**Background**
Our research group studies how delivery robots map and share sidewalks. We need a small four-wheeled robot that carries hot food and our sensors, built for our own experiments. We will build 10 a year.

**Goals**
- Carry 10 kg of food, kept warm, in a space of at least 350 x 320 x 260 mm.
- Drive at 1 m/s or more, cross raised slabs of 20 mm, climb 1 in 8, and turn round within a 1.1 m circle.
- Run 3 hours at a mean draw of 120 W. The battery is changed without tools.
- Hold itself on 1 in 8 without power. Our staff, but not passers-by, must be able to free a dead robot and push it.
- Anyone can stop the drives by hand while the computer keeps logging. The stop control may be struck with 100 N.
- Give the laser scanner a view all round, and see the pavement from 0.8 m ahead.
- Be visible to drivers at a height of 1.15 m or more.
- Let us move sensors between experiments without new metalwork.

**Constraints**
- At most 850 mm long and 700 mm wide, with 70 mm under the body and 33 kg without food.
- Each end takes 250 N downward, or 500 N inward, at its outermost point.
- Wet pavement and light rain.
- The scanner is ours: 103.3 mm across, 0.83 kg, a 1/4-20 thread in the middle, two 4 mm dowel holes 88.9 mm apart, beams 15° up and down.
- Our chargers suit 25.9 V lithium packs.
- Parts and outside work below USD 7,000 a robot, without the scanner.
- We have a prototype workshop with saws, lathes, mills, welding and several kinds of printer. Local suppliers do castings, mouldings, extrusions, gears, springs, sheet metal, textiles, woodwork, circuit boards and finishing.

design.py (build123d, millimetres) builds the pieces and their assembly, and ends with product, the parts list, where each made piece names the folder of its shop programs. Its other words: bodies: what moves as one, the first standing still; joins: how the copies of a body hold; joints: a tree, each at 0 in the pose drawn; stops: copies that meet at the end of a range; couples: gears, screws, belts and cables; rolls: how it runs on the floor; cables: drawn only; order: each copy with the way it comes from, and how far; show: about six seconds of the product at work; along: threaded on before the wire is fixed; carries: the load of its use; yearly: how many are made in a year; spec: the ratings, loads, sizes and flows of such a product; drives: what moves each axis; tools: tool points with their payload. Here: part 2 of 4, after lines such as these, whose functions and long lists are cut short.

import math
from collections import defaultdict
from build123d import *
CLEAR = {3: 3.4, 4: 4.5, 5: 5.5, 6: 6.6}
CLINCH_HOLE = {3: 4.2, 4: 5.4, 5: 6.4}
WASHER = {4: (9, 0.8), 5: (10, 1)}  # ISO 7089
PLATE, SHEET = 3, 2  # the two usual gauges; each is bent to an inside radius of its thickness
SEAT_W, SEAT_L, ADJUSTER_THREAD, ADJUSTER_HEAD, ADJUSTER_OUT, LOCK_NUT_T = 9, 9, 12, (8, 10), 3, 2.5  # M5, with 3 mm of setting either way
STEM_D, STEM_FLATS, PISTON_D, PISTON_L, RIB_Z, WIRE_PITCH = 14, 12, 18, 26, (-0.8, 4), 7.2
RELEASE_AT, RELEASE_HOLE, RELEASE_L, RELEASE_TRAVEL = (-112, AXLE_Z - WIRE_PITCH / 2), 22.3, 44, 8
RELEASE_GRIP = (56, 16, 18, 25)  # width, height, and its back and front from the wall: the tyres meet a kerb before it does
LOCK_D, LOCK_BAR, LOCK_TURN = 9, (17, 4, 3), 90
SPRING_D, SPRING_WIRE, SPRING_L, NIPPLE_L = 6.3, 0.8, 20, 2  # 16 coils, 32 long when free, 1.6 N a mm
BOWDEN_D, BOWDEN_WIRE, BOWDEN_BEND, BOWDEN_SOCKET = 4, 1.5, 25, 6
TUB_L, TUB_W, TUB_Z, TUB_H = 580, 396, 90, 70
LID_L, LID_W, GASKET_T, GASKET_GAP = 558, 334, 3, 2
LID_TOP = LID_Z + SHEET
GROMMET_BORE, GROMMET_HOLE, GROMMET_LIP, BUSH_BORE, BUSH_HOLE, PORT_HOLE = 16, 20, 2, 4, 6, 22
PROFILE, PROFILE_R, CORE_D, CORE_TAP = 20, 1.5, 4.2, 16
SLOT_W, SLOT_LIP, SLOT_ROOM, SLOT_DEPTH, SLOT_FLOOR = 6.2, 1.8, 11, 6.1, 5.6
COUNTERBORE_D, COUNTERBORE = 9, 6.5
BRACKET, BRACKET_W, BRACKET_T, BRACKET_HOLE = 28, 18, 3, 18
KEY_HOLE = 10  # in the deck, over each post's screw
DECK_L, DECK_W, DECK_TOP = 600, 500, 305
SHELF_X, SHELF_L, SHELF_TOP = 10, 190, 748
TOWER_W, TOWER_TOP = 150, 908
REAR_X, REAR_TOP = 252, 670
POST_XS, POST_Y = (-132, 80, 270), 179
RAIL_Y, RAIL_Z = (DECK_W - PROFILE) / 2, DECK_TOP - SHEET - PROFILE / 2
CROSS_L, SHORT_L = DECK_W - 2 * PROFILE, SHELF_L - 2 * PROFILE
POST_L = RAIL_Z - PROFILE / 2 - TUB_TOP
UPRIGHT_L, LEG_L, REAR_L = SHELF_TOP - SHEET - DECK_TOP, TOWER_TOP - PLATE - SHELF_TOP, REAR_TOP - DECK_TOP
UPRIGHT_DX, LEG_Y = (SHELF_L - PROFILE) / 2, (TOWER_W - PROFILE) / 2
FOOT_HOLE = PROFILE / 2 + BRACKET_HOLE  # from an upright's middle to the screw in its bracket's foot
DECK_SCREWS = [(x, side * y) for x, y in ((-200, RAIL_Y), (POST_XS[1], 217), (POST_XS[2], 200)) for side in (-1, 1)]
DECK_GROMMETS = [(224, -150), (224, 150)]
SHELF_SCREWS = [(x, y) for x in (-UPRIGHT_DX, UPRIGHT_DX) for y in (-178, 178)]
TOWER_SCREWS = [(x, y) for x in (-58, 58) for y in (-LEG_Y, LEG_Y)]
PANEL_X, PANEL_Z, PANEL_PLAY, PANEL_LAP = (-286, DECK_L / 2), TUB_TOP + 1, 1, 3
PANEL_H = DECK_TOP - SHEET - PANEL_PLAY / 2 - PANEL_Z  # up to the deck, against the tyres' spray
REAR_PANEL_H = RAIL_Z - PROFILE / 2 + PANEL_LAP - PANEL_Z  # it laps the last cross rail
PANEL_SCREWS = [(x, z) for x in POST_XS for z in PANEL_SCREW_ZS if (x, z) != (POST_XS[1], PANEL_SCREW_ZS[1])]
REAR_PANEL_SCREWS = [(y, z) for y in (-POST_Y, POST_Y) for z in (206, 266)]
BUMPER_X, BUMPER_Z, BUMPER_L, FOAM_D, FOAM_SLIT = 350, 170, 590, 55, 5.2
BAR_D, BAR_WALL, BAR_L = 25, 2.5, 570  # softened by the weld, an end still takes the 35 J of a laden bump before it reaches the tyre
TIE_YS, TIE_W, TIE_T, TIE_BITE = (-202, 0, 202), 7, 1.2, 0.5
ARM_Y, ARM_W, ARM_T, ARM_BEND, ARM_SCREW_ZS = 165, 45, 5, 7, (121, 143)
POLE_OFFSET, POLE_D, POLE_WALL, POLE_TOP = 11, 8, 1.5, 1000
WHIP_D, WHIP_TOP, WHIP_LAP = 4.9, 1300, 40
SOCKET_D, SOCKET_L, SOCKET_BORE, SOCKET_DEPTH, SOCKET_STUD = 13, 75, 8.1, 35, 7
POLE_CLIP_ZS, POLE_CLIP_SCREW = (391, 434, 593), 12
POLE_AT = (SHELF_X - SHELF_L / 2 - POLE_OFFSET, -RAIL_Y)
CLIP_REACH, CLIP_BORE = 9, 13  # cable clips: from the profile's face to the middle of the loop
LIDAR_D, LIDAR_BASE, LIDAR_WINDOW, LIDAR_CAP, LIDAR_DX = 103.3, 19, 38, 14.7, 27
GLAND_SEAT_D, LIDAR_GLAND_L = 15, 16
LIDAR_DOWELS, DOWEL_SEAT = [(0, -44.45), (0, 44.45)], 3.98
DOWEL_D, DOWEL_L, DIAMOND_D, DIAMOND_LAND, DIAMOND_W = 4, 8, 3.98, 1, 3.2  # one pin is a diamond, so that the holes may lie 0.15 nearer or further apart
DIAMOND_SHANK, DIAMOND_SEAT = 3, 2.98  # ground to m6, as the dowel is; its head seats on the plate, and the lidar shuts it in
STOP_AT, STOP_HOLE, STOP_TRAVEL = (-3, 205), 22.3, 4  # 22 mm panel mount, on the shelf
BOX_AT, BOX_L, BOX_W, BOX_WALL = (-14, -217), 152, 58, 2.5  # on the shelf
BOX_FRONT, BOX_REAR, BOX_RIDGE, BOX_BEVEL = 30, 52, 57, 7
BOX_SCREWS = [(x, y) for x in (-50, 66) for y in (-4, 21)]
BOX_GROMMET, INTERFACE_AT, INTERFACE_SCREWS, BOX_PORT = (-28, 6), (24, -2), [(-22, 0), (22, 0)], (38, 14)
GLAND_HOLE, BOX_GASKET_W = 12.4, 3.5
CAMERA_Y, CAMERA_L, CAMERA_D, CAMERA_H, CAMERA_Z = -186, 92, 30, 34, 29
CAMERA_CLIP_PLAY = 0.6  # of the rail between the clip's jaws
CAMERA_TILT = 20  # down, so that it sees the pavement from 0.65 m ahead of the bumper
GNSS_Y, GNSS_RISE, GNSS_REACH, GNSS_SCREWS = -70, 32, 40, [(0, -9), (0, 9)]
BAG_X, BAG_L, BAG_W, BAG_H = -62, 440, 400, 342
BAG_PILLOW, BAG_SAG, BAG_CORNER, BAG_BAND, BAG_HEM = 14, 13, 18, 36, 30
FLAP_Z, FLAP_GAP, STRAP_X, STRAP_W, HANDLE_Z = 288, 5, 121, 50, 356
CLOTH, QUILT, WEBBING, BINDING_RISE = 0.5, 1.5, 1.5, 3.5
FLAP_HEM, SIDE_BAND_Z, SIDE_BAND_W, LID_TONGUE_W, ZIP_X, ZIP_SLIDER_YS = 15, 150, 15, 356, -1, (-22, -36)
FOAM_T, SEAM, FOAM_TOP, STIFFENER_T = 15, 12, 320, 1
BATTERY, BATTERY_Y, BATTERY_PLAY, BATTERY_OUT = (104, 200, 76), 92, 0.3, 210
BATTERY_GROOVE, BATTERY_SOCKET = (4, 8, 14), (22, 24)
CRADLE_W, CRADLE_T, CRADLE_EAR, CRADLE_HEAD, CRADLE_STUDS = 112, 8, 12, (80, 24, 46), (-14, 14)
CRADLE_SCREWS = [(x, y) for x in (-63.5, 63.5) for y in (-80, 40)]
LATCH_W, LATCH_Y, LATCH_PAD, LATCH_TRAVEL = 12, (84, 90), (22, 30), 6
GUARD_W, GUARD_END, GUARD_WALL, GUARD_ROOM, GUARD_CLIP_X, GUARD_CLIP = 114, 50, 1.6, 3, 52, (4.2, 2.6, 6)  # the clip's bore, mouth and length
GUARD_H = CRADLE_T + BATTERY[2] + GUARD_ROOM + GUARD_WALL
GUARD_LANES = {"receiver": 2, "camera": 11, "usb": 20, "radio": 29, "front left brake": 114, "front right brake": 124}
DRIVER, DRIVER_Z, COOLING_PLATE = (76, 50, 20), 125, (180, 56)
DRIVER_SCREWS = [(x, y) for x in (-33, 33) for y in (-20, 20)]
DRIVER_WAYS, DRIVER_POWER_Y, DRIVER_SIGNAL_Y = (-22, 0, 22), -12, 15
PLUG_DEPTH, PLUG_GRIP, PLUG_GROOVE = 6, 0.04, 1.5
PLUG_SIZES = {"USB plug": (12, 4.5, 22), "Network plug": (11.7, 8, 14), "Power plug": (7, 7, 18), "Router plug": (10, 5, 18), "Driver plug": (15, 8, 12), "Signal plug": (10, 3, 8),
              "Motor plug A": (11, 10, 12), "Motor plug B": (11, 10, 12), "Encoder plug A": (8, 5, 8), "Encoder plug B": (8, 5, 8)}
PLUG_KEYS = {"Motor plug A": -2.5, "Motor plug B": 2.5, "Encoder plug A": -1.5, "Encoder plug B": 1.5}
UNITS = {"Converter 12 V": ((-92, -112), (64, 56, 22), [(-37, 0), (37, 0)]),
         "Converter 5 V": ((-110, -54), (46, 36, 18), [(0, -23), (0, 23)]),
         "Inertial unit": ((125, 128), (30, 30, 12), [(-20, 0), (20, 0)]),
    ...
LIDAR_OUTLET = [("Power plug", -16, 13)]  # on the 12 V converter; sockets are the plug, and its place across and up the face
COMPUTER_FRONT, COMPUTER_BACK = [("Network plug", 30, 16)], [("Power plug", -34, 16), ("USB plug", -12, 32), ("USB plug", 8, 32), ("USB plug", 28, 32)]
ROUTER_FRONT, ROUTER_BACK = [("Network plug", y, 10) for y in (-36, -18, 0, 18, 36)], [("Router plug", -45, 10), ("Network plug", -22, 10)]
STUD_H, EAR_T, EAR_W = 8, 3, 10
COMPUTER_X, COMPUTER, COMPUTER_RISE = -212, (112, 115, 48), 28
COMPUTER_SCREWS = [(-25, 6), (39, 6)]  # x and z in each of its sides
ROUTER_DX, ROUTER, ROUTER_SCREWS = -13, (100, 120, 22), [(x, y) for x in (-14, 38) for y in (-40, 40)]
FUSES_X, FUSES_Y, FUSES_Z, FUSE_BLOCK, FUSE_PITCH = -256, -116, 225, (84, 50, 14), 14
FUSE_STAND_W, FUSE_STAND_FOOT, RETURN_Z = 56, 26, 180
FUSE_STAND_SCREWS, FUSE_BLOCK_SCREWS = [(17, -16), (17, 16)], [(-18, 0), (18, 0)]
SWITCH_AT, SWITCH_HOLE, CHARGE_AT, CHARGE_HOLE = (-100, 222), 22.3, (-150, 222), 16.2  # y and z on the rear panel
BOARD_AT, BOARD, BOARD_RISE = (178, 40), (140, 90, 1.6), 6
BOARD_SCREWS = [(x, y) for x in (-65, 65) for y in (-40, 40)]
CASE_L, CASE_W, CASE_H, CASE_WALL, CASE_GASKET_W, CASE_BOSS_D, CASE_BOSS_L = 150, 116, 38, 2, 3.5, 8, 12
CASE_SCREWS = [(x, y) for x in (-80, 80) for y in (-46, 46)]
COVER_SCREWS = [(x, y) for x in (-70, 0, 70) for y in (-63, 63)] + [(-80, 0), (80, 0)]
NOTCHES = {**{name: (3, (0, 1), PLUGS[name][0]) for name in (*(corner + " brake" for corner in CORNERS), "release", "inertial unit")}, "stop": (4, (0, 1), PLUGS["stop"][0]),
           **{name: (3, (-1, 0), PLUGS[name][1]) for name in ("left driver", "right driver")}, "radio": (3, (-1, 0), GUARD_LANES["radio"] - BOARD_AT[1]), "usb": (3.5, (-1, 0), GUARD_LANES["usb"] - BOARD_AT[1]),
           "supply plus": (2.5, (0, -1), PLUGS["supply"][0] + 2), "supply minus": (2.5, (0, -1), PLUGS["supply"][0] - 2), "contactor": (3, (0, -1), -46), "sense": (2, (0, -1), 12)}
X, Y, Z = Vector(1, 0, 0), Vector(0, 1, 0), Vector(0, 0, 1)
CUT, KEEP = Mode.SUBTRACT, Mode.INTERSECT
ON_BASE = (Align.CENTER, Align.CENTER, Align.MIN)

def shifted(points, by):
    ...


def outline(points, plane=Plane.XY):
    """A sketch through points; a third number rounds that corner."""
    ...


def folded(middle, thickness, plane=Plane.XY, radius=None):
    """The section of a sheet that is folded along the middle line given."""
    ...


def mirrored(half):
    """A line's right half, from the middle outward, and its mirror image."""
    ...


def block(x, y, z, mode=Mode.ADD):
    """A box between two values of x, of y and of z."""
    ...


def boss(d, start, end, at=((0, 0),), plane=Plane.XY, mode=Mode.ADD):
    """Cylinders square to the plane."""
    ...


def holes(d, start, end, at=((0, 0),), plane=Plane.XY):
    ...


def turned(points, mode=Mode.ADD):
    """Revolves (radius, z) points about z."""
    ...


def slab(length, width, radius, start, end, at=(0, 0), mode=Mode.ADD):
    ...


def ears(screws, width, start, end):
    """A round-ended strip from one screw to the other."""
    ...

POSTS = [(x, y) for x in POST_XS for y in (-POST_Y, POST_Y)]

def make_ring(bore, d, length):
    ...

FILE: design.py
# ---------------------------------------------------------------- frame

def profile(cells=1):
    """The 20 x 20 or the 40 x 20 section."""
    face, middles = PROFILE / 2, [(k - (cells - 1) / 2) * PROFILE for k in range(cells)]
    slot = outline(mirrored([(SLOT_FLOOR / 2, face - SLOT_DEPTH), (SLOT_ROOM / 2, face - 3.4), (SLOT_ROOM / 2, face - SLOT_LIP), (SLOT_W / 2, face - SLOT_LIP), (SLOT_W / 2, face)]))
    with BuildSketch() as section:
        RectangleRounded(cells * PROFILE, PROFILE, PROFILE_R)
        with Locations([Location((x, 0), turn) for x in middles for turn in (0, 180)] + [Location((middles[0], 0), 90), Location((middles[-1], 0), -90)]):
            add(slot, mode=CUT)
        with Locations([(x, 0) for x in middles]):
            Circle(CORE_D / 2, mode=CUT)
        if cells == 2:
            add(outline(mirrored([(2.7, -8.2), (2.7, -6.2), (6.1, -2.8), (6.1, 2.8), (2.7, 6.2), (2.7, 8.2)])), mode=CUT)
    return section.sketch


def make_rail(length, cells=1, tapped=False, counterbores=()):
    """A sawn length along z. Counterbores enter from +y, for screws into the ends of other rails."""
    at = [(0, z) for z in counterbores]
    with BuildPart() as rail:
        extrude(profile(cells), length)
        if tapped:
            holes(5, 0, CORE_TAP)
            holes(5, length - CORE_TAP, length)
        if at:
            holes(CLEAR[5], -PROFILE, PROFILE, at, Plane.XZ)
            holes(COUNTERBORE_D, -PROFILE, COUNTERBORE - PROFILE / 2, at, Plane.XZ)
    return rail.part


SIDE_RAIL_HOLES = [DECK_L / 2 + x for x in POST_XS]
CROSS_RAIL_HOLES = [CROSS_L / 2 - POST_Y, CROSS_L / 2 + POST_Y]


def make_post():
    return make_rail(POST_L, tapped=True)


def make_cross_rail():
    return make_rail(CROSS_L, tapped=True, counterbores=CROSS_RAIL_HOLES)


def make_side_rail():
    return make_rail(DECK_L, counterbores=SIDE_RAIL_HOLES)


def make_upright():
    return make_rail(UPRIGHT_L)


def make_rear_upright():
    return make_rail(REAR_L, cells=2)


def make_long_rail():
    return make_rail(CROSS_L)


def make_short_rail():
    return make_rail(SHORT_L)


def make_tower_leg():
    return make_rail(LEG_L)


def make_bracket(round_web):
    """Cast corner bracket: one leg along x, the other along z, with a tab that finds the upright's slot."""
    with BuildPart() as bracket:
        with BuildSketch(Plane.XZ):
            with BuildLine():
                Polyline((BRACKET_T, BRACKET), (0, BRACKET), (0, 0), (BRACKET, 0), (BRACKET, BRACKET_T))
                if round_web:
                    RadiusArc((BRACKET, BRACKET_T), (BRACKET_T, BRACKET), -BRACKET)
                else:
                    Line((BRACKET, BRACKET_T), (BRACKET_T, BRACKET))
            make_face()
        extrude(amount=BRACKET_W / 2, both=True)
        block((BRACKET_T, BRACKET), (2.5 - BRACKET_W / 2, BRACKET_W / 2 - 2.5), (BRACKET_T, BRACKET), CUT)
        block((-1.5, 0), (0.2 - SLOT_W / 2, SLOT_W / 2 - 0.2), (2, 8))
        holes(CLEAR[5], 0, BRACKET_T, [(BRACKET_HOLE, 0)])
        holes(CLEAR[5], 0, BRACKET_T, [(0, BRACKET_HOLE)], Plane.YZ)
    return bracket.part


def slot_foot(top):
    """The section of what slides in a slot; z = 0 is the profile's face."""
    return outline(mirrored([(3.4, -4.9), (4.9, -3.4), (4.9, -SLOT_LIP), (2.9, -SLOT_LIP), (2.9, top)]), Plane.YZ)


def make_slot_nut():
    """Its sprung ball bears on the slot's floor, so that it stays where it is put."""
    with BuildPart() as nut:
        extrude(slot_foot(-0.4), 4, dir=-X)
        extrude(slot_foot(-0.4), 8, dir=X)
        with Locations((5.3, 0, 1.6 - SLOT_DEPTH)):
            Sphere(1.6)
        holes(5, -5, 0)
    return nut.part


def make_cable_clip():
    with BuildPart() as clip:
        extrude(slot_foot(0), 3, both=True)
        block((-3, 3), (-6, 6), (0, 4))
        boss(CLIP_BORE + 2.4, -2, 2, [(0, CLIP_REACH)], Plane.YZ)
        holes(CLIP_BORE, -3, 3, [(0, CLIP_REACH)], Plane.YZ)
    return clip.part


DECK_FEET = [(x, y) for y in (-RAIL_Y, RAIL_Y) for way in (-1, 1) for x in (SHELF_X + way * (UPRIGHT_DX - FOOT_HOLE), REAR_X + way * (PROFILE + BRACKET_HOLE))]


def make_deck():
    with BuildPart() as deck:
        slab(DECK_L, DECK_W, PROFILE_R, 0, SHEET)
        holes(CLEAR[5], 0, SHEET, DECK_SCREWS + DECK_FEET + [POLE_AT])
        holes(KEY_HOLE, 0, SHEET, POSTS)
        holes(GROMMET_HOLE, 0, SHEET, DECK_GROMMETS)
    return deck.part


def make_shelf():
    feet = [(x, side * (LEG_Y - FOOT_HOLE)) for x in (-UPRIGHT_DX, UPRIGHT_DX) for side in (-1, 1)]
    with BuildPart() as shelf:
        slab(SHELF_L, DECK_W, PROFILE_R, 0, SHEET)
        holes(CLEAR[5], 0, SHEET, SHELF_SCREWS + feet)
        holes(STOP_HOLE, 0, SHEET, [STOP_AT])
        holes(CLEAR[3], 0, SHEET, shifted(BOX_SCREWS + shifted(INTERFACE_SCREWS, INTERFACE_AT), BOX_AT))
        holes(GROMMET_HOLE, 0, SHEET, shifted([BOX_GROMMET], BOX_AT))
    return shelf.part


def make_lidar_plate():
    with BuildPart() as plate:
        slab(SHELF_L, TOWER_W, PROFILE_R, 0, PLATE)
        holes(CLEAR[5], 0, PLATE, TOWER_SCREWS)
        holes(6.8, 0, PLATE, [(LIDAR_DX, 0)])
        for seat, at in zip((DOWEL_SEAT, DIAMOND_SEAT), shifted(LIDAR_DOWELS, (LIDAR_DX, 0))):
            holes(seat, 0, PLATE, [at])
    return plate.part


def make_side_panel():
    """Notched for the cross rails; y = 0 is its lower edge."""
    with BuildPart() as panel:
        slab(PANEL_X[1] - PANEL_X[0], PANEL_H, 2, 0, PLATE, (sum(PANEL_X) / 2, PANEL_H / 2))
        holes(CLEAR[6], 0, PLATE, shifted(PANEL_SCREWS, (0, -PANEL_Z)))  # the plastic grows in the sun
        with Locations([(x, RAIL_Z - PANEL_Z) for x in POST_XS]):
            Box(PROFILE + 2 * PANEL_PLAY, PROFILE + PANEL_PLAY, PLATE, align=ON_BASE, mode=CUT)
    return panel.part


def make_battery_panel():
    """The far side panel, notched for the battery"""
    with BuildPart() as panel:
        add(make_side_panel())
        slab(CRADLE_W + 2, 2 * (LID_TOP + CRADLE_T + BATTERY[2] + 3 - PANEL_Z), 6, 0, PLATE, mode=CUT)
    return panel.part


def make_rear_panel():
    with BuildPart() as panel:
        slab(2 * POST_Y + PROFILE - PANEL_PLAY, REAR_PANEL_H, 2, 0, SHEET, (0, REAR_PANEL_H / 2))
        holes(CLEAR[5], 0, SHEET, shifted(REAR_PANEL_SCREWS, (0, -PANEL_Z)))
        holes(SWITCH_HOLE, 0, SHEET, shifted([SWITCH_AT], (0, -PANEL_Z)))
        holes(CHARGE_HOLE, 0, SHEET, shifted([CHARGE_AT], (0, -PANEL_Z)))
    return panel.part


def make_bumper_arm():
    """The origin is on the tub's wall, level with the bar."""
    zs = [z - BUMPER_Z for z in ARM_SCREW_ZS]
    with BuildPart() as arm:
        extrude(folded([(ARM_T / 2, zs[0] - 9), (ARM_T / 2, 0), (BUMPER_X - TUB_L / 2 - BAR_D / 2, 0)], ARM_T, Plane.XZ, ARM_BEND), ARM_W / 2, both=True)
        holes(CLEAR[6], 0, ARM_T, [(0, z) for z in zs], Plane.YZ)  # with room for the draw of the welds
    return arm.part


def make_bumper_bar():
    return make_ring(BAR_D - 2 * BAR_WALL, BAR_D, BAR_L)


def make_bar_plug():
    with BuildPart() as plug:
        bore = BAR_D / 2 - BAR_WALL
        turned([(0, 3), (BAR_D / 2 - 0.2, 3, 1.5), (BAR_D / 2 - 0.2, 0), (bore + 0.02, 0), (bore + 0.02, -11), (bore - 1, -13), (bore - 2.5, -13), (bore - 2.5, 0.5), (0, 0.5)])
    return plug.part


def make_bumper_foam():
    """Pipe lagging, slit along -x so that it passes the arms."""
    with BuildPart() as foam:
        add(make_ring(BAR_D + 0.1, FOAM_D, BUMPER_L))
        block((-FOAM_D, 0), (-FOAM_SLIT / 2, FOAM_SLIT / 2), (0, BUMPER_L), CUT)
    return foam.part


def make_bumper_tie():
    with BuildPart() as tie:
        boss(FOAM_D + 2 * (TIE_T - TIE_BITE), -TIE_W / 2, TIE_W / 2)
        block((-FOAM_D / 2 - 6, 0), (-9, 0), (-TIE_W / 2 - 1, TIE_W / 2 + 1))
        holes(FOAM_D - 2 * TIE_BITE, -TIE_W, TIE_W)
    return tie.part


def make_pole_socket():
    radius = SOCKET_D / 2
    with BuildPart() as socket:
        turned([(0, -SOCKET_STUD), (1.9, -SOCKET_STUD), (2.5, 0.6 - SOCKET_STUD), (2.5, -2), (1.9, -2), (1.9, 0), (radius, 0), (radius, SOCKET_L - 6), (radius - 1.2, SOCKET_L), (0, SOCKET_L)])
        holes(SOCKET_BORE, SOCKET_L - SOCKET_DEPTH, SOCKET_L)
    return socket.part


POLE_Z = DECK_TOP + SOCKET_L - SOCKET_DEPTH
POLE_L, WHIP_L = POLE_TOP - POLE_Z, WHIP_TOP - POLE_TOP + WHIP_LAP


def make_pole():
    return make_ring(POLE_D - 2 * POLE_WALL, POLE_D, POLE_L)


def make_whip():
    with BuildPart() as whip:
        boss(WHIP_D, 0, WHIP_L)
    return whip.part


def make_whip_cap():
    with BuildPart() as cap:
        bore = WHIP_D / 2 - 0.2
        turned([(bore, -12), (4, -12), (4, 4, 3.5), (0, 4), (0, 0), (bore, 0)])
    return cap.part


def make_pole_clip():
    """An eye for the pole, beside the screw; x runs along the pole."""
    with BuildPart() as clip:
        slab(POLE_CLIP_SCREW + 13, 17, 3, 0, PLATE, (-POLE_CLIP_SCREW / 2 - 1, 0))
        block((-5, 5), (-4.5, 4.5), (PLATE, POLE_OFFSET))
        boss(POLE_D + 4.5, -5, 5, [(0, POLE_OFFSET)], Plane.YZ)
        holes(POLE_D + 0.4, -5, 5, [(0, POLE_OFFSET)], Plane.YZ)
        holes(CLEAR[5], 0, PLATE, [(-POLE_CLIP_SCREW, 0)])
    return clip.part


def box_form(inset):
    """The shelf box: a bevelled wedge, and a level spine along its far side."""
    x, y, ease = BOX_L / 2 - inset, BOX_W / 2 - inset, inset * 0.4
    with BuildPart() as form:
        extrude(outline([(-x, 0), (x, 0), (x, BOX_REAR - inset), (-x, BOX_FRONT - inset)], Plane.XZ), y, both=True)
        chamfer([e for e in form.edges() if e.center().Z > BOX_FRONT / 2 + 12 - inset and e.center().X > -x + 1], BOX_BEVEL - ease)
        with BuildPart() as spine:
            extrude(outline([(inset - 4, 0), (y, 0), (y, BOX_FRONT - 6 - ease), (7 - ease, BOX_RIDGE - inset), (inset - 4, BOX_RIDGE - inset)], Plane.YZ), x, both=True)
            extrude(outline([(-x, 0), (x, 0), (x, BOX_REAR - BOX_BEVEL - ease), (x - 12 + ease, BOX_RIDGE - inset), (16 - x - ease, BOX_RIDGE - inset), (-x, BOX_FRONT - ease)], Plane.XZ), BOX_W, both=True, mode=KEEP)
    return form.part


def make_shelf_box():
    with BuildPart() as box:
        add(box_form(0))
        add(box_form(BOX_WALL), mode=CUT)
        block((-BOX_L, BOX_L), (-BOX_W, BOX_W), (0, GASKET_GAP), CUT)  # the wall stands on the gasket, the bosses on the shelf
        boss(8, 0, 14, BOX_SCREWS)
        for x, y in BOX_SCREWS:
            wall = (BOX_W / 2 - 1) * (1 if y > 0 else -1)
            block((x - 1.25, x + 1.25), (y, wall), (GASKET_GAP, 14))
        holes(2.3, 0, 11, BOX_SCREWS)
        holes(GLAND_HOLE, -BOX_W / 2, BOX_WALL - BOX_W / 2, [BOX_PORT], Plane.XZ)
    return box.part


def make_box_gasket():
    with BuildPart() as gasket:
        slab(BOX_L, BOX_W, 1, 0, GASKET_T)
        slab(BOX_L - 2 * BOX_GASKET_W, BOX_W - 2 * BOX_GASKET_W, 1, 0, GASKET_T, mode=CUT)
    return gasket.part


def make_receiver_stand():
    with BuildPart() as stand:
        extrude(folded([(9, PLATE / 2), (-15, PLATE / 2), (-15, GNSS_RISE - PLATE / 2), (-GNSS_REACH - 17, GNSS_RISE - PLATE / 2)], PLATE, Plane.YZ), PROFILE / 2, both=True)
        holes(CLEAR[5], 0, PLATE)
        holes(CLEAR[3], GNSS_RISE - PLATE, GNSS_RISE, shifted(GNSS_SCREWS, (0, -GNSS_REACH)))
    return stand.part


def make_controller_board():
    with BuildPart() as board:
        slab(BOARD[0], BOARD[1], 2, 0, BOARD[2])
        holes(3.2, 0, BOARD[2], BOARD_SCREWS)
    return board.part


def notch(name, out=0):
    """The middle of a lead in the box's outer face, or so far outside it."""
    d, (way_x, way_y), along = NOTCHES[name]
    return Vector(way_x * (CASE_L / 2 + out) or along, way_y * (CASE_W / 2 + out) or along, CASE_H - d / 2)


def nearest_wall(x, y):
    """The point in the middle of the box's wall that lies next to a screw."""
    half_l, half_w = (CASE_L - CASE_WALL) / 2, (CASE_W - CASE_WALL) / 2
    return max(-half_l, min(half_l, x)), max(-half_w, min(half_w, y))


def make_board_box():
    """Four walls. The ears' pads and the cover's bosses take the screws' force, and leave both gaskets squeezed by a third."""
    with BuildPart() as box:
        slab(CASE_L, CASE_W, 3, GASKET_GAP, CASE_H)
        for screw in CASE_SCREWS:
            ears((screw, nearest_wall(*screw)), CASE_BOSS_D, GASKET_GAP, 2 * GASKET_GAP)
        for screw in COVER_SCREWS:
            ears((screw, nearest_wall(*screw)), CASE_BOSS_D, CASE_H - CASE_BOSS_L + GASKET_GAP, CASE_H)
        slab(CASE_L - 2 * CASE_WALL, CASE_W - 2 * CASE_WALL, 1, 0, CASE_H, mode=CUT)
        boss(CASE_BOSS_D, 0, GASKET_GAP, CASE_SCREWS)
        boss(CASE_BOSS_D, CASE_H, CASE_H + GASKET_GAP, COVER_SCREWS)
        holes(CLEAR[3], 0, 2 * GASKET_GAP, CASE_SCREWS)
        holes(2.3, CASE_H - CASE_BOSS_L, CASE_H + GASKET_GAP, COVER_SCREWS)
        for name, (d, way, _) in NOTCHES.items():
            with BuildSketch(Plane(notch(name), Z, way)):
                with Locations((d / 2, 0)):
                    SlotCenterToCenter(d, d)
            extrude(amount=-CASE_WALL, mode=CUT)
    return box.part


def make_board_gasket():
    over = CASE_GASKET_W - CASE_WALL
    with BuildPart() as gasket:
        slab(CASE_L + over, CASE_W + over, 3, 0, GASKET_T)
        slab(CASE_L + over - 2 * CASE_GASKET_W, CASE_W + over - 2 * CASE_GASKET_W, 1, 0, GASKET_T, mode=CUT)
    return gasket.part


def make_board_cover():
    """Clear, so that the board's lamp shows."""
    with BuildPart() as cover:
        slab(CASE_L + 2, CASE_W + 2, 3, 0, SHEET)
        for screw in COVER_SCREWS:
            ears((screw, nearest_wall(*screw)), EAR_W, 0, SHEET)
        holes(CLEAR[3], 0, SHEET, COVER_SCREWS)
    return cover.part


def make_battery_guard():
    """A tunnel on the cradle's ears, shut above the contacts; the origin is the cradle's."""
    inner, outer, start, (bore, mouth, length) = GUARD_W / 2, GUARD_W / 2 + GUARD_WALL, -BATTERY[1] / 2 - 2 * GUARD_WALL, GUARD_CLIP
    clips = [(y - BATTERY_Y, GUARD_H + bore / 2) for y in GUARD_LANES.values()]
    with BuildPart() as guard:
        extrude(outline(mirrored([(outer, EAR_T), (outer, GUARD_H, 2 * GUARD_WALL)]), Plane.XZ.offset(-start)), GUARD_END - start, dir=Y)
        ears(CRADLE_SCREWS[0::2], CRADLE_EAR, EAR_T, EAR_T + SHEET)
        ears(CRADLE_SCREWS[1::2], CRADLE_EAR, EAR_T, EAR_T + SHEET)
        extrude(outline(mirrored([(inner, 0), (inner, GUARD_H - GUARD_WALL, GUARD_WALL)]), Plane.XZ.offset(-start)), GUARD_END - start, dir=Y, mode=CUT)
        block((-inner, inner), (start, start + GUARD_WALL), (CRADLE_HEAD[2] + CRADLE_T + STUD_H, GUARD_H - GUARD_WALL))
        with BuildSketch(Plane.YZ):
            with Locations(((start + GUARD_END) / 2, GUARD_H / 2)):
                with GridLocations(48, 0, 3, 1):
                    RectangleRounded(38, GUARD_H - 30, 8)  # the pack cools through these
        extrude(amount=GUARD_W, both=True, mode=CUT)
        holes(CLEAR[4], 0, EAR_T + SHEET, CRADLE_SCREWS)
        for x in (-GUARD_CLIP_X, GUARD_CLIP_X):
            boss(bore + 2.4, x - length / 2, x + length / 2, clips, Plane.YZ)
            holes(bore, x - length / 2, x + length / 2, clips, Plane.YZ)
            with Locations([(x, y, z) for y, z in clips]):
                Box(length, mouth, bore, align=ON_BASE, mode=CUT)
    return guard.part


# ---------------------------------------------------------------- bought equipment

def make_lidar_base():
    radius = LIDAR_D / 2
    with BuildPart() as base:
        turned([(0, 0), (radius, 0, 1.5), (radius, LIDAR_BASE), (6, LIDAR_BASE), (6, LIDAR_BASE + 1), (4, LIDAR_BASE + 1), (4, LIDAR_BASE + 30), (0, LIDAR_BASE + 30)])
        boss(GLAND_SEAT_D, -radius, -radius + 4, [(0, LIDAR_BASE / 2)], Plane.YZ)  # the seat of the lead's gland
        holes(6.35, 0, 8)
        holes(4.05, 0, 6, LIDAR_DOWELS)
    return base.part


def make_lidar_gland():
    """A hexagon, and a boot that tapers to the lead."""
    with BuildPart() as gland:
        with BuildSketch():
            RegularPolygon(GLAND_SEAT_D / 2, 6)
        extrude(amount=5)
        turned([(0, 5), (6, 5), (3.5, LIDAR_GLAND_L, 1), (0, LIDAR_GLAND_L)])
    return gland.part


def make_lidar_cap():
    radius = LIDAR_D / 2
    with BuildPart() as cap:
        turned([(radius - 4, 0), (radius, 0), (radius, LIDAR_CAP, 3), (0, LIDAR_CAP), (0, LIDAR_CAP - 3), (radius - 4, LIDAR_CAP - 3)])
    return cap.part


def make_lidar_rotor():
    """Turntable, and the block with the sending and the receiving lens."""
    with BuildPart() as rotor:
        boss(88, 0, 4)
        block((-34, 32), (-27, 27), (4, 42))
        boss(24, 32, 38, [(-13.5, 20), (13.5, 20)], Plane.YZ)
        holes(8.1, 0, 29.1)
    return rotor.part


def make_stop_body():
    with BuildPart() as body:
        turned([(0, -30), (10, -30), (10, -16), (11, -16), (11, 0), (13, 0), (13, 2), (11, 3), (11, 19), (7.05, 19), (7.05, 4), (0, 4)])
    return body.part


def make_stop_head():
    with BuildPart() as head:
        turned([(0, 4 + STOP_TRAVEL), (7, 4 + STOP_TRAVEL), (7, 19 + STOP_TRAVEL), (11.3, 19 + STOP_TRAVEL), (11.3, 15), (14, 15), (15.5, 30), (20, 32, 1), (20, 37, 2), (0, 39)])
    return head.part


def make_panel_nut(d, flats, height=3.5):
    with BuildPart() as nut:
        with BuildSketch():
            RegularPolygon(flats / 2, 6, major_radius=False)
            Circle(d / 2, mode=CUT)
        extrude(amount=height)
    return nut.part


def make_main_switch():
    with BuildPart() as switch:
        turned([(0, -32), (10.5, -32), (10.5, -14), (11, -14), (11, 0), (15, 0), (15, 4), (12, 7), (0, 7)])
        block((-3, 3), (-14, 14), (7, 20))
    return switch.part


def make_charge_socket():
    """Its two contacts are female, and lie deep in the insulator."""
    with BuildPart() as socket:
        turned([(0, -16), (7, -16), (7, -11), (8, -11), (8, 0), (10.5, 0), (10.5, 2), (8, 2), (8, 9), (0, 9)])
        holes(2, 0, 9, [(-2.5, 0), (2.5, 0)])
        block((-1, 1), (5.5, 7), (2, 9), CUT)  # key
    return socket.part


def make_socket_cap():
    with BuildPart() as cap:
        turned([(7.8, 2), (10, 2), (10, 11, 1), (0, 11), (0, 9), (7.8, 9)])
    return cap.part


SPLITTER = [(x, y) for x in (-WIRE_PITCH / 2, WIRE_PITCH / 2) for y in (-WIRE_PITCH / 2, WIRE_PITCH / 2)]
PISTON_Z = RIB_Z[0] - RELEASE_TRAVEL - PISTON_L
SPRING_Z, LOCK_Z = PISTON_Z + 2, RIB_Z[0] - 0.1 - LOCK_BAR[2]


def stem_section(z, play=0):
    with BuildSketch(Plane.XY.offset(z)) as section:
        Circle(STEM_D / 2 + play)
        Rectangle(STEM_FLATS + 2 * play, 2 * STEM_D, mode=KEEP)
    return section.sketch


def make_release_body():
    """Panel bush, with a socket for each sheath; z points out of the tub. The lock's bar lies behind its rib, and passes it only by the two grooves."""
    with BuildPart() as body:
        turned([(0, -RELEASE_L), (10.5, -RELEASE_L), (10.5, -14), (11, -14), (11, 0), (14, 0), (14, RIB_Z[1], 1), (0, RIB_Z[1])])
        holes(PISTON_D + 0.1, PISTON_Z, RIB_Z[0])
        extrude(stem_section(RIB_Z[0], 0.05), RIB_Z[1] - RIB_Z[0], mode=CUT)
        block((-LOCK_BAR[1] / 2 - 0.2, LOCK_BAR[1] / 2 + 0.2), (-LOCK_BAR[0] / 2 - 0.2, LOCK_BAR[0] / 2 + 0.2), RIB_Z, CUT)
        holes(BOWDEN_D + 0.2, -RELEASE_L, BOWDEN_SOCKET - RELEASE_L, SPLITTER)
        holes(BOWDEN_WIRE + 0.5, -RELEASE_L, PISTON_Z, SPLITTER)
    return body.part


def make_release_handle():
    """Grip, stem, and a piston with a pocket for each wire's spring."""
    (width, height, back, front), stop = RELEASE_GRIP, LOCK_BAR[1] / 2 + 0.02
    with BuildPart() as handle:
        boss(PISTON_D, PISTON_Z, PISTON_Z + PISTON_L)
        extrude(stem_section(PISTON_Z + PISTON_L), back - PISTON_Z - PISTON_L)
        slab(width, height, 6, back, front)
        holes(SPRING_D + 0.3, SPRING_Z, SPRING_Z + SPRING_L + NIPPLE_L, SPLITTER)
        holes(BOWDEN_WIRE + 0.5, PISTON_Z, SPRING_Z, SPLITTER)
        holes(LOCK_D + 0.1, LOCK_Z, front)
        for way in (-1, 1):
            block((-way * stop, way * STEM_D), (-way * stop, way * STEM_D), (LOCK_Z, RIB_Z[0] - 0.05), CUT)
    return handle.part


def make_release_lock():
    """The barrel with its keyway and its bar; the key is carried by the operator."""
    length, width, height = LOCK_BAR
    with BuildPart() as lock:
        boss(LOCK_D, LOCK_Z, RELEASE_GRIP[3])
        slab(length, width, 1, LOCK_Z, LOCK_Z + height)
        block((-0.8, 0.8), (-3, 3), (RELEASE_GRIP[3] - 18, RELEASE_GRIP[3]), CUT)
    return lock.part


def make_nipple():
    """Swaged on the end of a wire, it bears on the spring."""
    with BuildPart() as nipple:
        boss(SPRING_D, 0, NIPPLE_L)
    return nipple.part


def make_gland():
    with BuildPart() as gland:
        with BuildSketch():
            RegularPolygon(7.5, 6, major_radius=False)
        extrude(amount=3.5)
        turned([(0, -8), (6, -8), (6, 5.5), (8.3, 5.5), (8.3, 17), (6, 22), (0, 22)])
        holes(4, -8, 22)
    return gland.part

def make_camera():
    """Webcam on its clip; the origin is on top of the rail, and it looks along +x."""
    head, jaw = Plane((0, 0, CAMERA_Z), Y, X.rotate(Axis.Y, CAMERA_TILT)), (PROFILE + CAMERA_CLIP_PLAY) / 2
    with BuildPart() as camera:
        with BuildSketch(head):
            RectangleRounded(CAMERA_L, CAMERA_H, 14)
        extrude(amount=CAMERA_D / 2, both=True)
        fillet(camera.faces().sort_by(Axis(head.origin, head.z_dir))[0].edges(), 11)
        fillet(camera.faces().sort_by(Axis(head.origin, head.z_dir))[-1].edges(), 2)
        holes(20, CAMERA_D / 2 - 2, CAMERA_D / 2, plane=head)
        boss(10, CAMERA_D / 2 - 2, CAMERA_D / 2 - 0.5, plane=head)
        block((-7, 7), (-12, 12), (5, CAMERA_Z - 10))
        extrude(outline([(-jaw, -7), (-jaw, 0), (jaw, 0), (jaw, -18), (15, -18, 2), (15, 7, 4), (-13, 7, 3), (-13, -7, 1)], Plane.XZ), 20, both=True)
    return camera.part


def make_plug(name):
    """z = 0 is the socket's mouth; one corner of the nose is cut off as a key."""
    width, height, length = PLUG_SIZES[name]
    with BuildPart() as plug:
        extrude(plug_nose(name, PLUG_GRIP), PLUG_DEPTH, dir=-Z)
        slab(width + 3, height + 3, 1.5, 0, length)
    return plug.part


def plug_nose(name, grip=0):
    x, y = ((size + grip) / 2 for size in PLUG_SIZES[name][:2])
    corners = [(x, -y), (x, y - 1), (x - 1, y), (-x, y), (-x, -y)]
    if name in PLUG_KEYS:
        left, right, floor = PLUG_KEYS[name] - PLUG_GROOVE / 2, PLUG_KEYS[name] + PLUG_GROOVE / 2, PLUG_GROOVE - y
        corners += [(left, -y), (left, floor), (right, floor), (right, -y)]
    return outline(corners)


def on_end(size, end, sockets):
    """Sockets on the +x or -x face of a case, as their plugs and places."""
    return [(name, Plane((end * size[0] / 2, across, up), Y * end, X * end).location) for name, across, up in sockets]


def cut_sockets(sockets):
    for name, place in sockets:
        extrude(place * plug_nose(name), PLUG_DEPTH, dir=-Plane(place).z_dir, mode=CUT)


CONVERTER_SOCKETS = on_end(UNITS["Converter 12 V"][1], 1, LIDAR_OUTLET)
COMPUTER_SOCKETS = on_end(COMPUTER, -1, COMPUTER_FRONT) + on_end(COMPUTER, 1, COMPUTER_BACK)
ROUTER_SOCKETS = on_end(ROUTER, 1, ROUTER_BACK) + on_end(ROUTER, -1, ROUTER_FRONT)
DRIVER_ROWS = {DRIVER_POWER_Y: ("Motor plug A", "Driver plug", "Motor plug B"), DRIVER_SIGNAL_Y: ("Encoder plug A", "Signal plug", "Encoder plug B")}
DRIVER_SOCKETS = [(name, Pos(x, y, DRIVER[2])) for y, names in DRIVER_ROWS.items() for name, x in zip(names, DRIVER_WAYS)]
INTERFACE_SOCKETS = [("Network plug", Plane((BOX_PORT[0] - INTERFACE_AT[0], 0, BOX_PORT[1]), -X, Y).location)]


def make_case(size, screws=(), radius=3, edge=1.5):
    """A closed case, with M3 holes in its base if screws are given."""
    with BuildPart() as case:
        slab(size[0], size[1], radius, 0, size[2])
        fillet(case.faces().sort_by(Axis.Z)[-1].edges(), edge)
        if screws:
            holes(3, 0, 6, screws)
    return case.part


def terminals(name):
    """The studs or screw terminals on top of a unit on the lid."""
    length = UNITS[name][1][0]
    return {"Negative bus": [(x, 0) for x in (-27, -9, 9, 27)], "Main fuse": [(-24, 0), (24, 0)], "Charge fuse": [(-16, 0), (16, 0)], "Sense fuse": [(-16, 0), (16, 0)],
            "Diode pair": [(-15, 4), (0, 4), (15, -4)], "Contactor": [(-10, -4), (10, -4), (0, 10)], "Inertial unit": [(0, 8)], "Radio receiver": [(0, 20)]}.get(name, [(way * (length / 2 - 6), y) for way in (-1, 1) for y in (-7, 7)])


def make_unit(name):
    _, (length, width, height), screws = UNITS[name]
    with BuildPart() as unit:
        if name == "Contactor":
            slab(length, width, 3, 0, EAR_T)
            boss(width - 1, EAR_T, height)
        else:
            add(make_case((length, width, height)))
            ears(screws, EAR_W, 0, EAR_T)
        holes(CLEAR[3], 0, EAR_T, screws)
        if name.startswith("Converter"):
            with Locations([(0, y, height) for y in range(-width // 2 + 6, width // 2 - 4, 6)]):
                Box(length - 24, 3, 10, mode=CUT)  # fins
        if name == "Converter 12 V":
            cut_sockets(CONVERTER_SOCKETS)
        if name.endswith("fuse"):
            block((-length / 4, length / 4), (4 - width / 2, width / 2 - 4), (height, height + 6))
        boss(6, height, height + STUD_H, terminals(name))
    return unit.part


def make_computer():
    length, width, height = COMPUTER
    with BuildPart() as computer:
        add(make_case(COMPUTER, radius=12, edge=3))
        for side in (-1, 1):
            holes(3, side * width / 2, side * (width / 2 - 6), COMPUTER_SCREWS, Plane.XZ)
        for y in (-10, 8, 26):
            block((-length / 2, 2 - length / 2), (y - 6.5, y + 6.5), (24, 30), CUT)  # USB
        holes(9, -length / 2, 1 - length / 2, [(-30, 32)], Plane.YZ)
        boss(8, 0.2 - length / 2, 1 - length / 2, [(-30, 32)], Plane.YZ)  # power button
        cut_sockets(COMPUTER_SOCKETS)
        with Locations([(0, side * width / 2, z) for side in (-1, 1) for z in (12, 18, 24, 30, 36)]):
            Box(64, 3, 2.5, mode=CUT)  # vents
    return computer.part


def make_router():
    with BuildPart() as router:
        add(make_case(ROUTER, ROUTER_SCREWS, 5))
        cut_sockets(ROUTER_SOCKETS)
    return router.part


FUSE_WAYS = [(k - 2.5) * FUSE_PITCH for k in range(6)]
RETURN_HOLES = [(y, RETURN_Z - LID_TOP) for y in FUSE_WAYS[2:5]]  # in the fuse stand, for the loads' return leads


def make_fuse_block():
    """Six ways along x, with a slot in each for its blade fuse."""
    with BuildPart() as holder:
        add(make_case(FUSE_BLOCK, FUSE_BLOCK_SCREWS))
        with Locations([(x, 0, FUSE_BLOCK[2]) for x in FUSE_WAYS]):
            Box(5, 19, 8, mode=CUT)
    return holder.part


def make_blade_fuse():
    with BuildPart() as fuse:
        block((-2.5, 2.5), (-9.5, 9.5), (-4, 8))
    return fuse.part


def make_crimp():
    with BuildPart() as crimp:
        turned([(0, 0), (2.2, 0), (2.2, 3), (3.2, 5), (3.2, 12), (0, 12)])
    return crimp.part


def make_battery():
    """Grooved along both sides for the cradle. The inner end has the contacts, off centre; the outer one has a grip and the latch."""
    (width, length, height), (depth, low, high), (x, z) = BATTERY, BATTERY_GROOVE, BATTERY_SOCKET
    with BuildPart() as battery:
        Box(*BATTERY, align=ON_BASE)
        fillet(battery.edges().filter_by(Axis.Y), 4)
        for side in (-1, 1):
            block((side * (width / 2 - depth), side * width), (-length, length), (low, high), CUT)
        block((x - 12, x + 12), (-length / 2, 12 - length / 2), (z - 7, z + 7), CUT)
        block((-40, 40), (length / 2 - 24, length / 2), (44, 62), CUT)
        block((-40, 40), (length / 2 - 24, length / 2 - 6), (62, height - 4), CUT)
        block((-LATCH_W / 2 - 0.1, LATCH_W / 2 + 0.1), (LATCH_Y[0] - 0.1, LATCH_Y[1] + 0.1), (0, LATCH_PAD[1] + LATCH_TRAVEL), CUT)
        block((-LATCH_W / 2 - 0.1, LATCH_W / 2 + 0.1), (LATCH_Y[1], length / 2), (LATCH_PAD[0], LATCH_PAD[1] + LATCH_TRAVEL), CUT)
    return battery.part


def make_battery_latch():
    """Its sloping foot rides over the cradle's edge, and drops into it."""
    (back, front), (low, high), foot = LATCH_Y, LATCH_PAD, 1 - LATCH_TRAVEL
    with BuildPart() as latch:
        extrude(outline([(back, 0), (front - 0.5, foot), (front, foot), (front, low), (BATTERY[1] / 2 + 6, low), (BATTERY[1] / 2 + 6, high), (back, high)], Plane.YZ), LATCH_W / 2, both=True)
    return latch.part


def make_battery_cradle():
    """The origin is under the middle of the battery."""
    (width, length, _), (depth, low, high), (x, z), (head_w, head_l, head_h) = BATTERY, BATTERY_GROOVE, BATTERY_SOCKET, CRADLE_HEAD
    wall, lip, low, high = width / 2 + BATTERY_PLAY, width / 2 - depth + BATTERY_PLAY, CRADLE_T + low + BATTERY_PLAY, CRADLE_T + high - BATTERY_PLAY
    with BuildPart() as cradle:
        section = mirrored([(wall, CRADLE_T), (wall, low), (lip, low), (lip, high), (CRADLE_W / 2, high), (CRADLE_W / 2, 0)])
        extrude(outline(section, Plane.XZ.offset(length / 2)), length - 4, dir=Y)
        block((-head_w / 2, head_w / 2), (-length / 2 - head_l, -length / 2), (0, head_h))
        block((x - 11.7, x + 11.7), (-length / 2, 11 - length / 2), (CRADLE_T + z - 6.7, CRADLE_T + z + 6.7))  # contacts
        boss(6, head_h, head_h + STUD_H, [(stud, -(length + head_l) / 2) for stud in CRADLE_STUDS])
        block((-LATCH_W / 2 - 0.5, LATCH_W / 2 + 0.5), (LATCH_Y[0] - 0.5, LATCH_Y[1] + 0.2), (1, CRADLE_T), CUT)
        ears(CRADLE_SCREWS[0::2], CRADLE_EAR, 0, EAR_T)
        ears(CRADLE_SCREWS[1::2], CRADLE_EAR, 0, EAR_T)
        holes(CLEAR[4], 0, EAR_T, CRADLE_SCREWS)
    return cradle.part


def make_motor_driver():
    """Heat spreader, board with its capacitors, and sockets for two motors with their encoders, the supply and the controller."""
    length, width, height = DRIVER
    with BuildPart() as driver:
        slab(length, width, 3, 0, 7)
        for x in DRIVER_WAYS:
            block((x - 9, x + 9), (DRIVER_POWER_Y - 7, DRIVER_POWER_Y + 7), (7, height))
            block((x - 6, x + 6), (DRIVER_SIGNAL_Y - 4, DRIVER_SIGNAL_Y + 4), (7, height))
        boss(12, 7, height, [(-11, 3), (11, 3)])
        cut_sockets(DRIVER_SOCKETS)
        holes(3, 0, 6, DRIVER_SCREWS)
    return driver.part


def make_interface_board():
    """The lidar's own: a terminal for its lead and supply, and a network socket."""
    port = BOX_PORT[0] - INTERFACE_AT[0]
    with BuildPart() as board:
        boss(7, 0, 6, INTERFACE_SCREWS)
        block((-28, 28), (-18, 18), (5, 6.6))
        block((-28, -19), (-16, 16), (6.6, 22))
        block((port - 8, port + 8), (-18, 0), (6.6, 21))
        cut_sockets(INTERFACE_SOCKETS)
        holes(3, 0, 4.5, INTERFACE_SCREWS)
    return board.part


def make_grommet(sheet, bore=GROMMET_BORE, hole=GROMMET_HOLE):
    bore, hole, lip = bore / 2, hole / 2, hole / 2 + 1.5
    with BuildPart() as grommet:
        turned([(bore, -GROMMET_LIP), (hole, -GROMMET_LIP), (lip - 0.7, 0), (hole, 0), (hole, sheet), (lip, sheet), (lip, sheet + GROMMET_LIP, 1), (bore, sheet + GROMMET_LIP, 1)])
    return grommet.part


# ---------------------------------------------------------------- bag

def bag_section(grow=0, wider=0, x=0):
    """Across the bag, whose top sags; z = 0 is its underside."""
    y, flat = BAG_W / 2, BAG_W / 4
    half = [(y + wider, CLOTH, BAG_CORNER), (y + wider, BAG_H + wider * BAG_SAG / (y - flat), BAG_CORNER), (flat, BAG_H - BAG_SAG, 300)]
    with BuildSketch(Plane.YZ.offset(x)) as section:
        add(outline(mirrored(half)))
        if grow:
            offset(amount=grow)
    return section.sketch


def make_bag_wrap():
    """Floor and both long sides in one panel, hemmed inward at the top."""
    with BuildPart() as wrap:
        extrude(bag_section(), BAG_L / 2 - 2, both=True)
        extrude(bag_section(-CLOTH), BAG_L, both=True, mode=CUT)
        block((-BAG_L, BAG_L), (BAG_HEM - BAG_W / 2, BAG_W / 2 - BAG_HEM), (BAG_H / 2, BAG_H), CUT)
    return wrap.part


def bag_end_form(inset, depth):
    """The pillow of an end panel, and its seam allowance. x = 0 is the end of the bag."""
    width, height = BAG_W - 26, BAG_H - BAG_SAG - BAG_BAND - 14
    with BuildPart() as form:
        extrude(bag_section(-CLOTH - inset, x=-inset), depth - inset, dir=-X)
        sections = []
        for smaller, rise in ((0, 0), (12, 0.38), (30, 0.7), (54, 0.91), (84, 1)):
            with BuildSketch(Plane.YZ.offset(rise * BAG_PILLOW - inset)) as section:
                with Locations((0, BAG_BAND + 3 + height / 2)):
                    RectangleRounded(width - 2 * smaller, height - 2 * smaller, 16 + smaller / 3)
            sections.append(section.sketch)
        loft(sections)
    return form.part


def make_bag_end():
    with BuildPart() as end:
        add(bag_end_form(0, SEAM))
        add(bag_end_form(CLOTH, 2 * SEAM), mode=CUT)
    return end.part


def make_bag_base():
    """The wear panel, turned up at both ends and both sides. Its front fold is the hinge of the door."""
    x, y, flat, side = (BAG_L + CLOTH) / 2, (BAG_W + CLOTH) / 2, BAG_W / 2 - BAG_CORNER, BAG_L / 2 - SEAM
    with BuildPart() as base:
        extrude(folded(mirrored([(x, CLOTH / 2), (x, BAG_BAND)]), CLOTH, Plane.XZ), BAG_W / 2 - 12, both=True)
        for way in (-1, 1):
            block((-side - 2, side + 2), (way * flat, way * BAG_W), (0, CLOTH), CUT)
        extrude(folded(mirrored([(y, CLOTH / 2), (y, BAG_BAND)]), CLOTH, Plane.YZ, BAG_CORNER), side, both=True)
    return base.part


def lid_layer(inner, outer, length):
    with BuildPart() as layer:
        extrude(bag_section(outer, FLAP_GAP), length / 2, both=True)
        extrude(bag_section(inner, FLAP_GAP), length, both=True, mode=CUT)
    return layer.part


def make_bag_lid():
    """Lies on the hems, with a flap down each side. Its ends run on under the binding and the zip."""
    x, fold, end = BAG_L / 2 - SEAM, BAG_H - BAG_CORNER - 6, BAG_L / 2 - 2
    with BuildPart() as pattern:
        extrude(outline([(14 - x, FLAP_Z, 4), (x + 42, FLAP_Z, 4), (x + 30, fold - 4), (x, fold - 4), (x, 2 * BAG_H), (-x, 2 * BAG_H), (-x, fold)], Plane.XZ), BAG_W, both=True)
        block((-end, end), (-LID_TONGUE_W / 2, LID_TONGUE_W / 2), (fold, 2 * BAG_H))
    with BuildPart() as lid:
        add(lid_layer(0, QUILT, 2 * BAG_L))
        add(pattern.part, mode=KEEP)
    return lid.part


def make_lid_strap():
    """Webbing across the lid, under each handle."""
    with BuildPart() as strap:
        add(lid_layer(QUILT, QUILT + WEBBING, STRAP_W))
        block((-STRAP_W, STRAP_W), (-BAG_W, BAG_W), (-10, FLAP_Z + FLAP_HEM), CUT)
    return strap.part


HEM_X = (SEAM + 16 - BAG_L / 2, BAG_L / 2 - SEAM + 32)


def make_flap_hem():
    return make_pad(HEM_X[1] - HEM_X[0], FLAP_HEM, CLOTH)


def make_side_band():
    return make_pad(2 * STRAP_X - STRAP_W, SIDE_BAND_W, WEBBING)


FLOOR_FOAM_Z = 2 * CLOTH + STIFFENER_T
ROOM_L, ROOM_W = BAG_L - 2 * (CLOTH + FOAM_T), BAG_W - 2 * (CLOTH + FOAM_T)
ROOM_H = FOAM_TOP - FLOOR_FOAM_Z - FOAM_T


def make_pad(length, width, thickness):
    with BuildPart() as pad:
        slab(length, width, 3, 0, thickness)
    return pad.part


def make_bag_stiffener():
    return make_pad(BAG_L - 2 * SEAM - 4, BAG_W - 2 * BAG_CORNER, STIFFENER_T)


def make_flat_foam():
    """For the floor and under the lid."""
    return make_pad(ROOM_L - 1, ROOM_W - 1, FOAM_T)


def make_side_foam():
    return make_pad(ROOM_L - 1, ROOM_H, FOAM_T)


def make_end_foam():
    with BuildPart() as foam:
        extrude(bag_section(-2 * CLOTH - 0.5), FOAM_T, dir=-X)
    return foam.part


def make_bag_liner():
    """Nylon, folded up inside the foam at both sides and the back."""
    x, y, height = (ROOM_L - CLOTH) / 2, (ROOM_W - CLOTH) / 2, ROOM_H
    with BuildPart() as liner:
        extrude(folded(mirrored([(y, CLOTH / 2), (y, height)]), CLOTH, Plane.YZ), x - 3, both=True)
        extrude(folded([(0, CLOTH / 2), (x, CLOTH / 2), (x, height)], CLOTH, Plane.XZ), y - 3, both=True)
    return liner.part


def make_door_liner():
    return make_pad(ROOM_W - 6, ROOM_H - 6, CLOTH)


def make_bag_binding():
    """Tape over the seam round an end panel. x = 0 is the end of the bag."""
    with BuildPart() as tongue:
        extrude(bag_section(QUILT, x=-2), SEAM, dir=-X)
        block((-2 * SEAM, 0), (-LID_TONGUE_W / 2, LID_TONGUE_W / 2), (BAG_H / 2, 2 * BAG_H), KEEP)
    with BuildPart() as binding:
        extrude(bag_section(BINDING_RISE, x=-10), 14, dir=X)
        extrude(bag_section(-10, x=-10), 14, dir=X, mode=CUT)
        fillet(binding.faces().sort_by(Axis.X)[-1].edges(), 3)
        extrude(bag_section(), SEAM, dir=-X, mode=CUT)
        add(tongue.part, mode=CUT)
        block((-SEAM, SEAM), (11.5 - BAG_W / 2, BAG_W / 2 - 11.5), (-10, BAG_BAND), CUT)
        block((-SEAM, SEAM), (-BAG_W, BAG_W), (-10, CLOTH), CUT)
    return binding.part


def make_zip_half(way):
    """The zip lies in the front binding: one half on the door, the other on the wrap and the lid. Its teeth are left out"""
    with BuildPart() as half:
        add(make_bag_binding())
        split(bisect_by=Plane.YZ.offset(ZIP_X), keep=Keep.TOP if way > 0 else Keep.BOTTOM)
    return half.part


def make_zip_slider():
    """Rides on both halves, with its pull hanging over the door; z = 0 is the top of the zip."""
    with BuildPart() as slider:
        slab(12, 12, 2, 0, 3, (ZIP_X, 0))
        extrude(folded([(0, 3.5), (5.5, 3.5), (5.5, -14)], 1, Plane.XZ), 3.5, both=True)
    return slider.part


def make_bag_strap():
    """Webbing sewn up both sides, which passes over the lid as a handle."""
    side = (BAG_W + WEBBING) / 2
    line = mirrored([(side - 95, HANDLE_Z), (side + 12, HANDLE_Z + 9), (side + 18, FLAP_Z + 5), (side, FLAP_Z - 45), (side, BAG_BAND)])
    with BuildPart() as strap:
        extrude(folded(line, WEBBING, Plane.YZ, 30), STRAP_W / 2, both=True)
    return strap.part


def make_bag_grip():
    """Padded sleeve round the handle, with a bound edge along its closure; the origin is in the webbing."""
    with BuildPart() as grip:
        with BuildSketch(Plane.XZ):
            Ellipse(54, 23)
        extrude(amount=96, both=True)
        fillet(grip.edges().filter_by(GeomType.ELLIPSE), 6)
        boss(5, -89, 89, [(-52, 4)], Plane.XZ)
        block((-STRAP_W / 2, STRAP_W / 2), (-BAG_W, BAG_W), (-WEBBING / 2, WEBBING / 2), CUT)
    return grip.part


# ---------------------------------------------------------------- standard parts

def make_button_screw(d, length):
    head, height = 1.9 * d, 0.55 * d
    with BuildPart() as screw:
        with BuildSketch(Plane.XZ):
            with BuildLine():
                Polyline((0.38 * d, height), (0, height), (0, -length), (0.38 * d, -length), (d / 2, 0.12 * d - length), (d / 2, 0), (head / 2, 0), (head / 2, 0.08 * d))
                RadiusArc((head / 2, 0.08 * d), (0.38 * d, height), -d)
            make_face()
        revolve(axis=Axis.Z)
        with BuildSketch(Plane.XY.offset(height)):
            RegularPolygon(0.3 * d, 6, major_radius=False)
        extrude(amount=-0.35 * d, mode=CUT)
    return screw.part


def make_cap_screw(d, length):
    head = {3: 5.5, 4: 7, 5: 8.5, 6: 10}[d]
    with BuildPart() as screw:
        turned([(0, -length), (0.4 * d, -length), (d / 2, 0.1 * d - length), (d / 2, 0), (head / 2, 0), (head / 2, 0.9 * d), (0.45 * head, d), (0, d)])
        with BuildSketch(Plane.XY.offset(d)):
            RegularPolygon(0.4 * d, 6, major_radius=False)
        extrude(amount=-0.55 * d, mode=CUT)
    return screw.part


def make_washer_screw(screw, d):
    """With a captive washer, whose underside is z = 0."""
    outer, thickness = WASHER[d]
    with BuildPart() as captive:
        boss(outer, 0, thickness)
        with Locations((0, 0, thickness)):
            add(screw)
    return captive.part


def flanged_hexagon(height):
    """The head of an M6 flange bolt, or its nut."""
    with BuildSketch() as hexagon:
        RegularPolygon(5, 6, major_radius=False)
    extrude(hexagon.sketch, height)
    turned([(0, 0), (5.8, 0), (5.8, height - 0.5), (4.9, height), (0, height)], KEEP)
    turned([(0, 0), (7, 0), (7, 1.1), (4.8, 2), (0, 2)])


def make_rim_bolt():
    with BuildPart() as bolt:
        flanged_hexagon(6)
        turned([(0, -12), (2.4, -12), (3, -11.4), (3, 0), (0, 0)])
    return bolt.part


def make_rim_nut():
    with BuildPart() as nut:
        flanged_hexagon(7)
        holes(6, 0, 7)
    return nut.part


def make_lock_nut():
    with BuildPart() as nut:
        add(make_panel_nut(5, 8, LOCK_NUT_T))
        turned([(0, 0), (4, 0), (4.7, 0.5), (4.7, LOCK_NUT_T - 0.5), (4, LOCK_NUT_T), (0, LOCK_NUT_T)], KEEP)
    return nut.part


def make_tapping_screw():
    with BuildPart() as screw:
        turned([(0, -9.5), (0.3, -9.5), (1.45, -7.2), (1.45, 0), (2.75, 0), (2.75, 1.4), (1.8, 2.4), (0, 2.4)])
        block((-1.4, 1.4), (-0.3, 0.3), (1.1, 2.4), CUT)
        block((-0.3, 0.3), (-1.4, 1.4), (1.1, 2.4), CUT)
    return screw.part


def make_set_screw():
    with BuildPart() as screw:
        turned([(0, -4), (1.5, -4), (2, -3.5), (2, 0), (0, 0)])
        with BuildSketch():
            RegularPolygon(1, 6, major_radius=False)
        extrude(amount=-1.6, mode=CUT)
    return screw.part


def make_clinch_nut(d):
    outer, height = {3: (6.3, 1.5), 4: (7.9, 2), 5: (8.7, 2)}[d]
    with BuildPart() as nut:
        boss(outer, 0, height)
        boss(CLINCH_HOLE[d], -0.9, 0)
        holes(d, -0.9, height)
    return nut.part


def make_dowel():
    with BuildPart() as dowel:
        boss(DOWEL_D, 0, DOWEL_L)
        chamfer(dowel.edges().filter_by(GeomType.CIRCLE), 0.4)
    return dowel.part


def make_diamond_pin():
    """A round shank, and a head with two lands, which bear along x only."""
    land = math.sqrt(DIAMOND_D ** 2 - DIAMOND_LAND ** 2) / 2
    relief = outline([(0, DIAMOND_W / 2), *mirrored([(land, DOWEL_D), (land, DIAMOND_LAND / 2)])[::-1]])
    with BuildPart() as pin:
        boss(DIAMOND_SHANK, 0, PLATE)
        boss(DIAMOND_D, PLATE, DOWEL_L)
        rims = pin.edges().filter_by(GeomType.CIRCLE).sort_by(Axis.Z)
        chamfer([rims[0], rims[-1]], 0.4)
        with BuildSketch(Plane.XY.offset(PLATE)):
            with PolarLocations(0, 2):
                add(relief)
        extrude(amount=DOWEL_L - PLATE, mode=CUT)
    return pin.part


# ---------------------------------------------------------------- layout, in the order of assembly

places, joins, order, slot_loads = defaultdict(list), [], [], {}
bodies, joints, couples, drives = {"frame": []}, [], [], []


def facing(origin, z, x=None):
    """A place whose z points the way given; unless x is given, its y points up."""
    z = Vector(z)
    return Plane(Vector(origin), x or (X if abs(z.Z) > 0.9 else Z.cross(z)), z).location


def way_of(place, local=Z):
    return (Location((0, 0, 0), place.orientation) * Pos(local)).position


def listed(vector):
    return [round(v, 3) + 0 for v in vector]


def copy(piece, *at):
    """Places copies of a piece, and gives their names."""
    places[piece] += at
    return [f"{piece}-{k + 1}" for k in range(len(places[piece]) - len(at), len(places[piece]))]


def step(copies, way, travel):
    return {"put": copies, "from": listed(way), "travel": travel}


def fit(piece, at, travel, local=Z):
    """Places copies, and gives the step that brings them in along one of their own axes."""
    at = at if isinstance(at, list) else [at]
    return step(copy(piece, *at), way_of(at[0], local), travel)


def pattern(place, points, z=0, flip=False):
    return [place * Pos(x, y, z) * Rot(180 * flip, 0, 0) for x, y in points]


def group(name, steps, way, travel):
    return [{"group": name, "steps": steps}, step(["@" + name], way, travel)]


def together(steps):
    """Steps that come the same way are one."""
    merged = {}
    for one in steps:
        merged.setdefault(tuple(one["from"]), {**one, "put": []})["put"] += one["put"]
    return list(merged.values())


def joined(made, to, how):
    joins.extend([name, to, how] for name in made["put"])
    return made


def rail(piece, start, along, length, x=None):
    """Places a rail. Its slot nuts and cable clips are slid in from the end before it is fitted."""
    name, = copy(piece, facing(start, along, x))
    slot_loads[name] = step([], along, length + 10)
    return name


def fit_rail(name, way, travel):
    return group(name + " loaded", [{"put": [name]}, slot_loads[name]], way, travel)
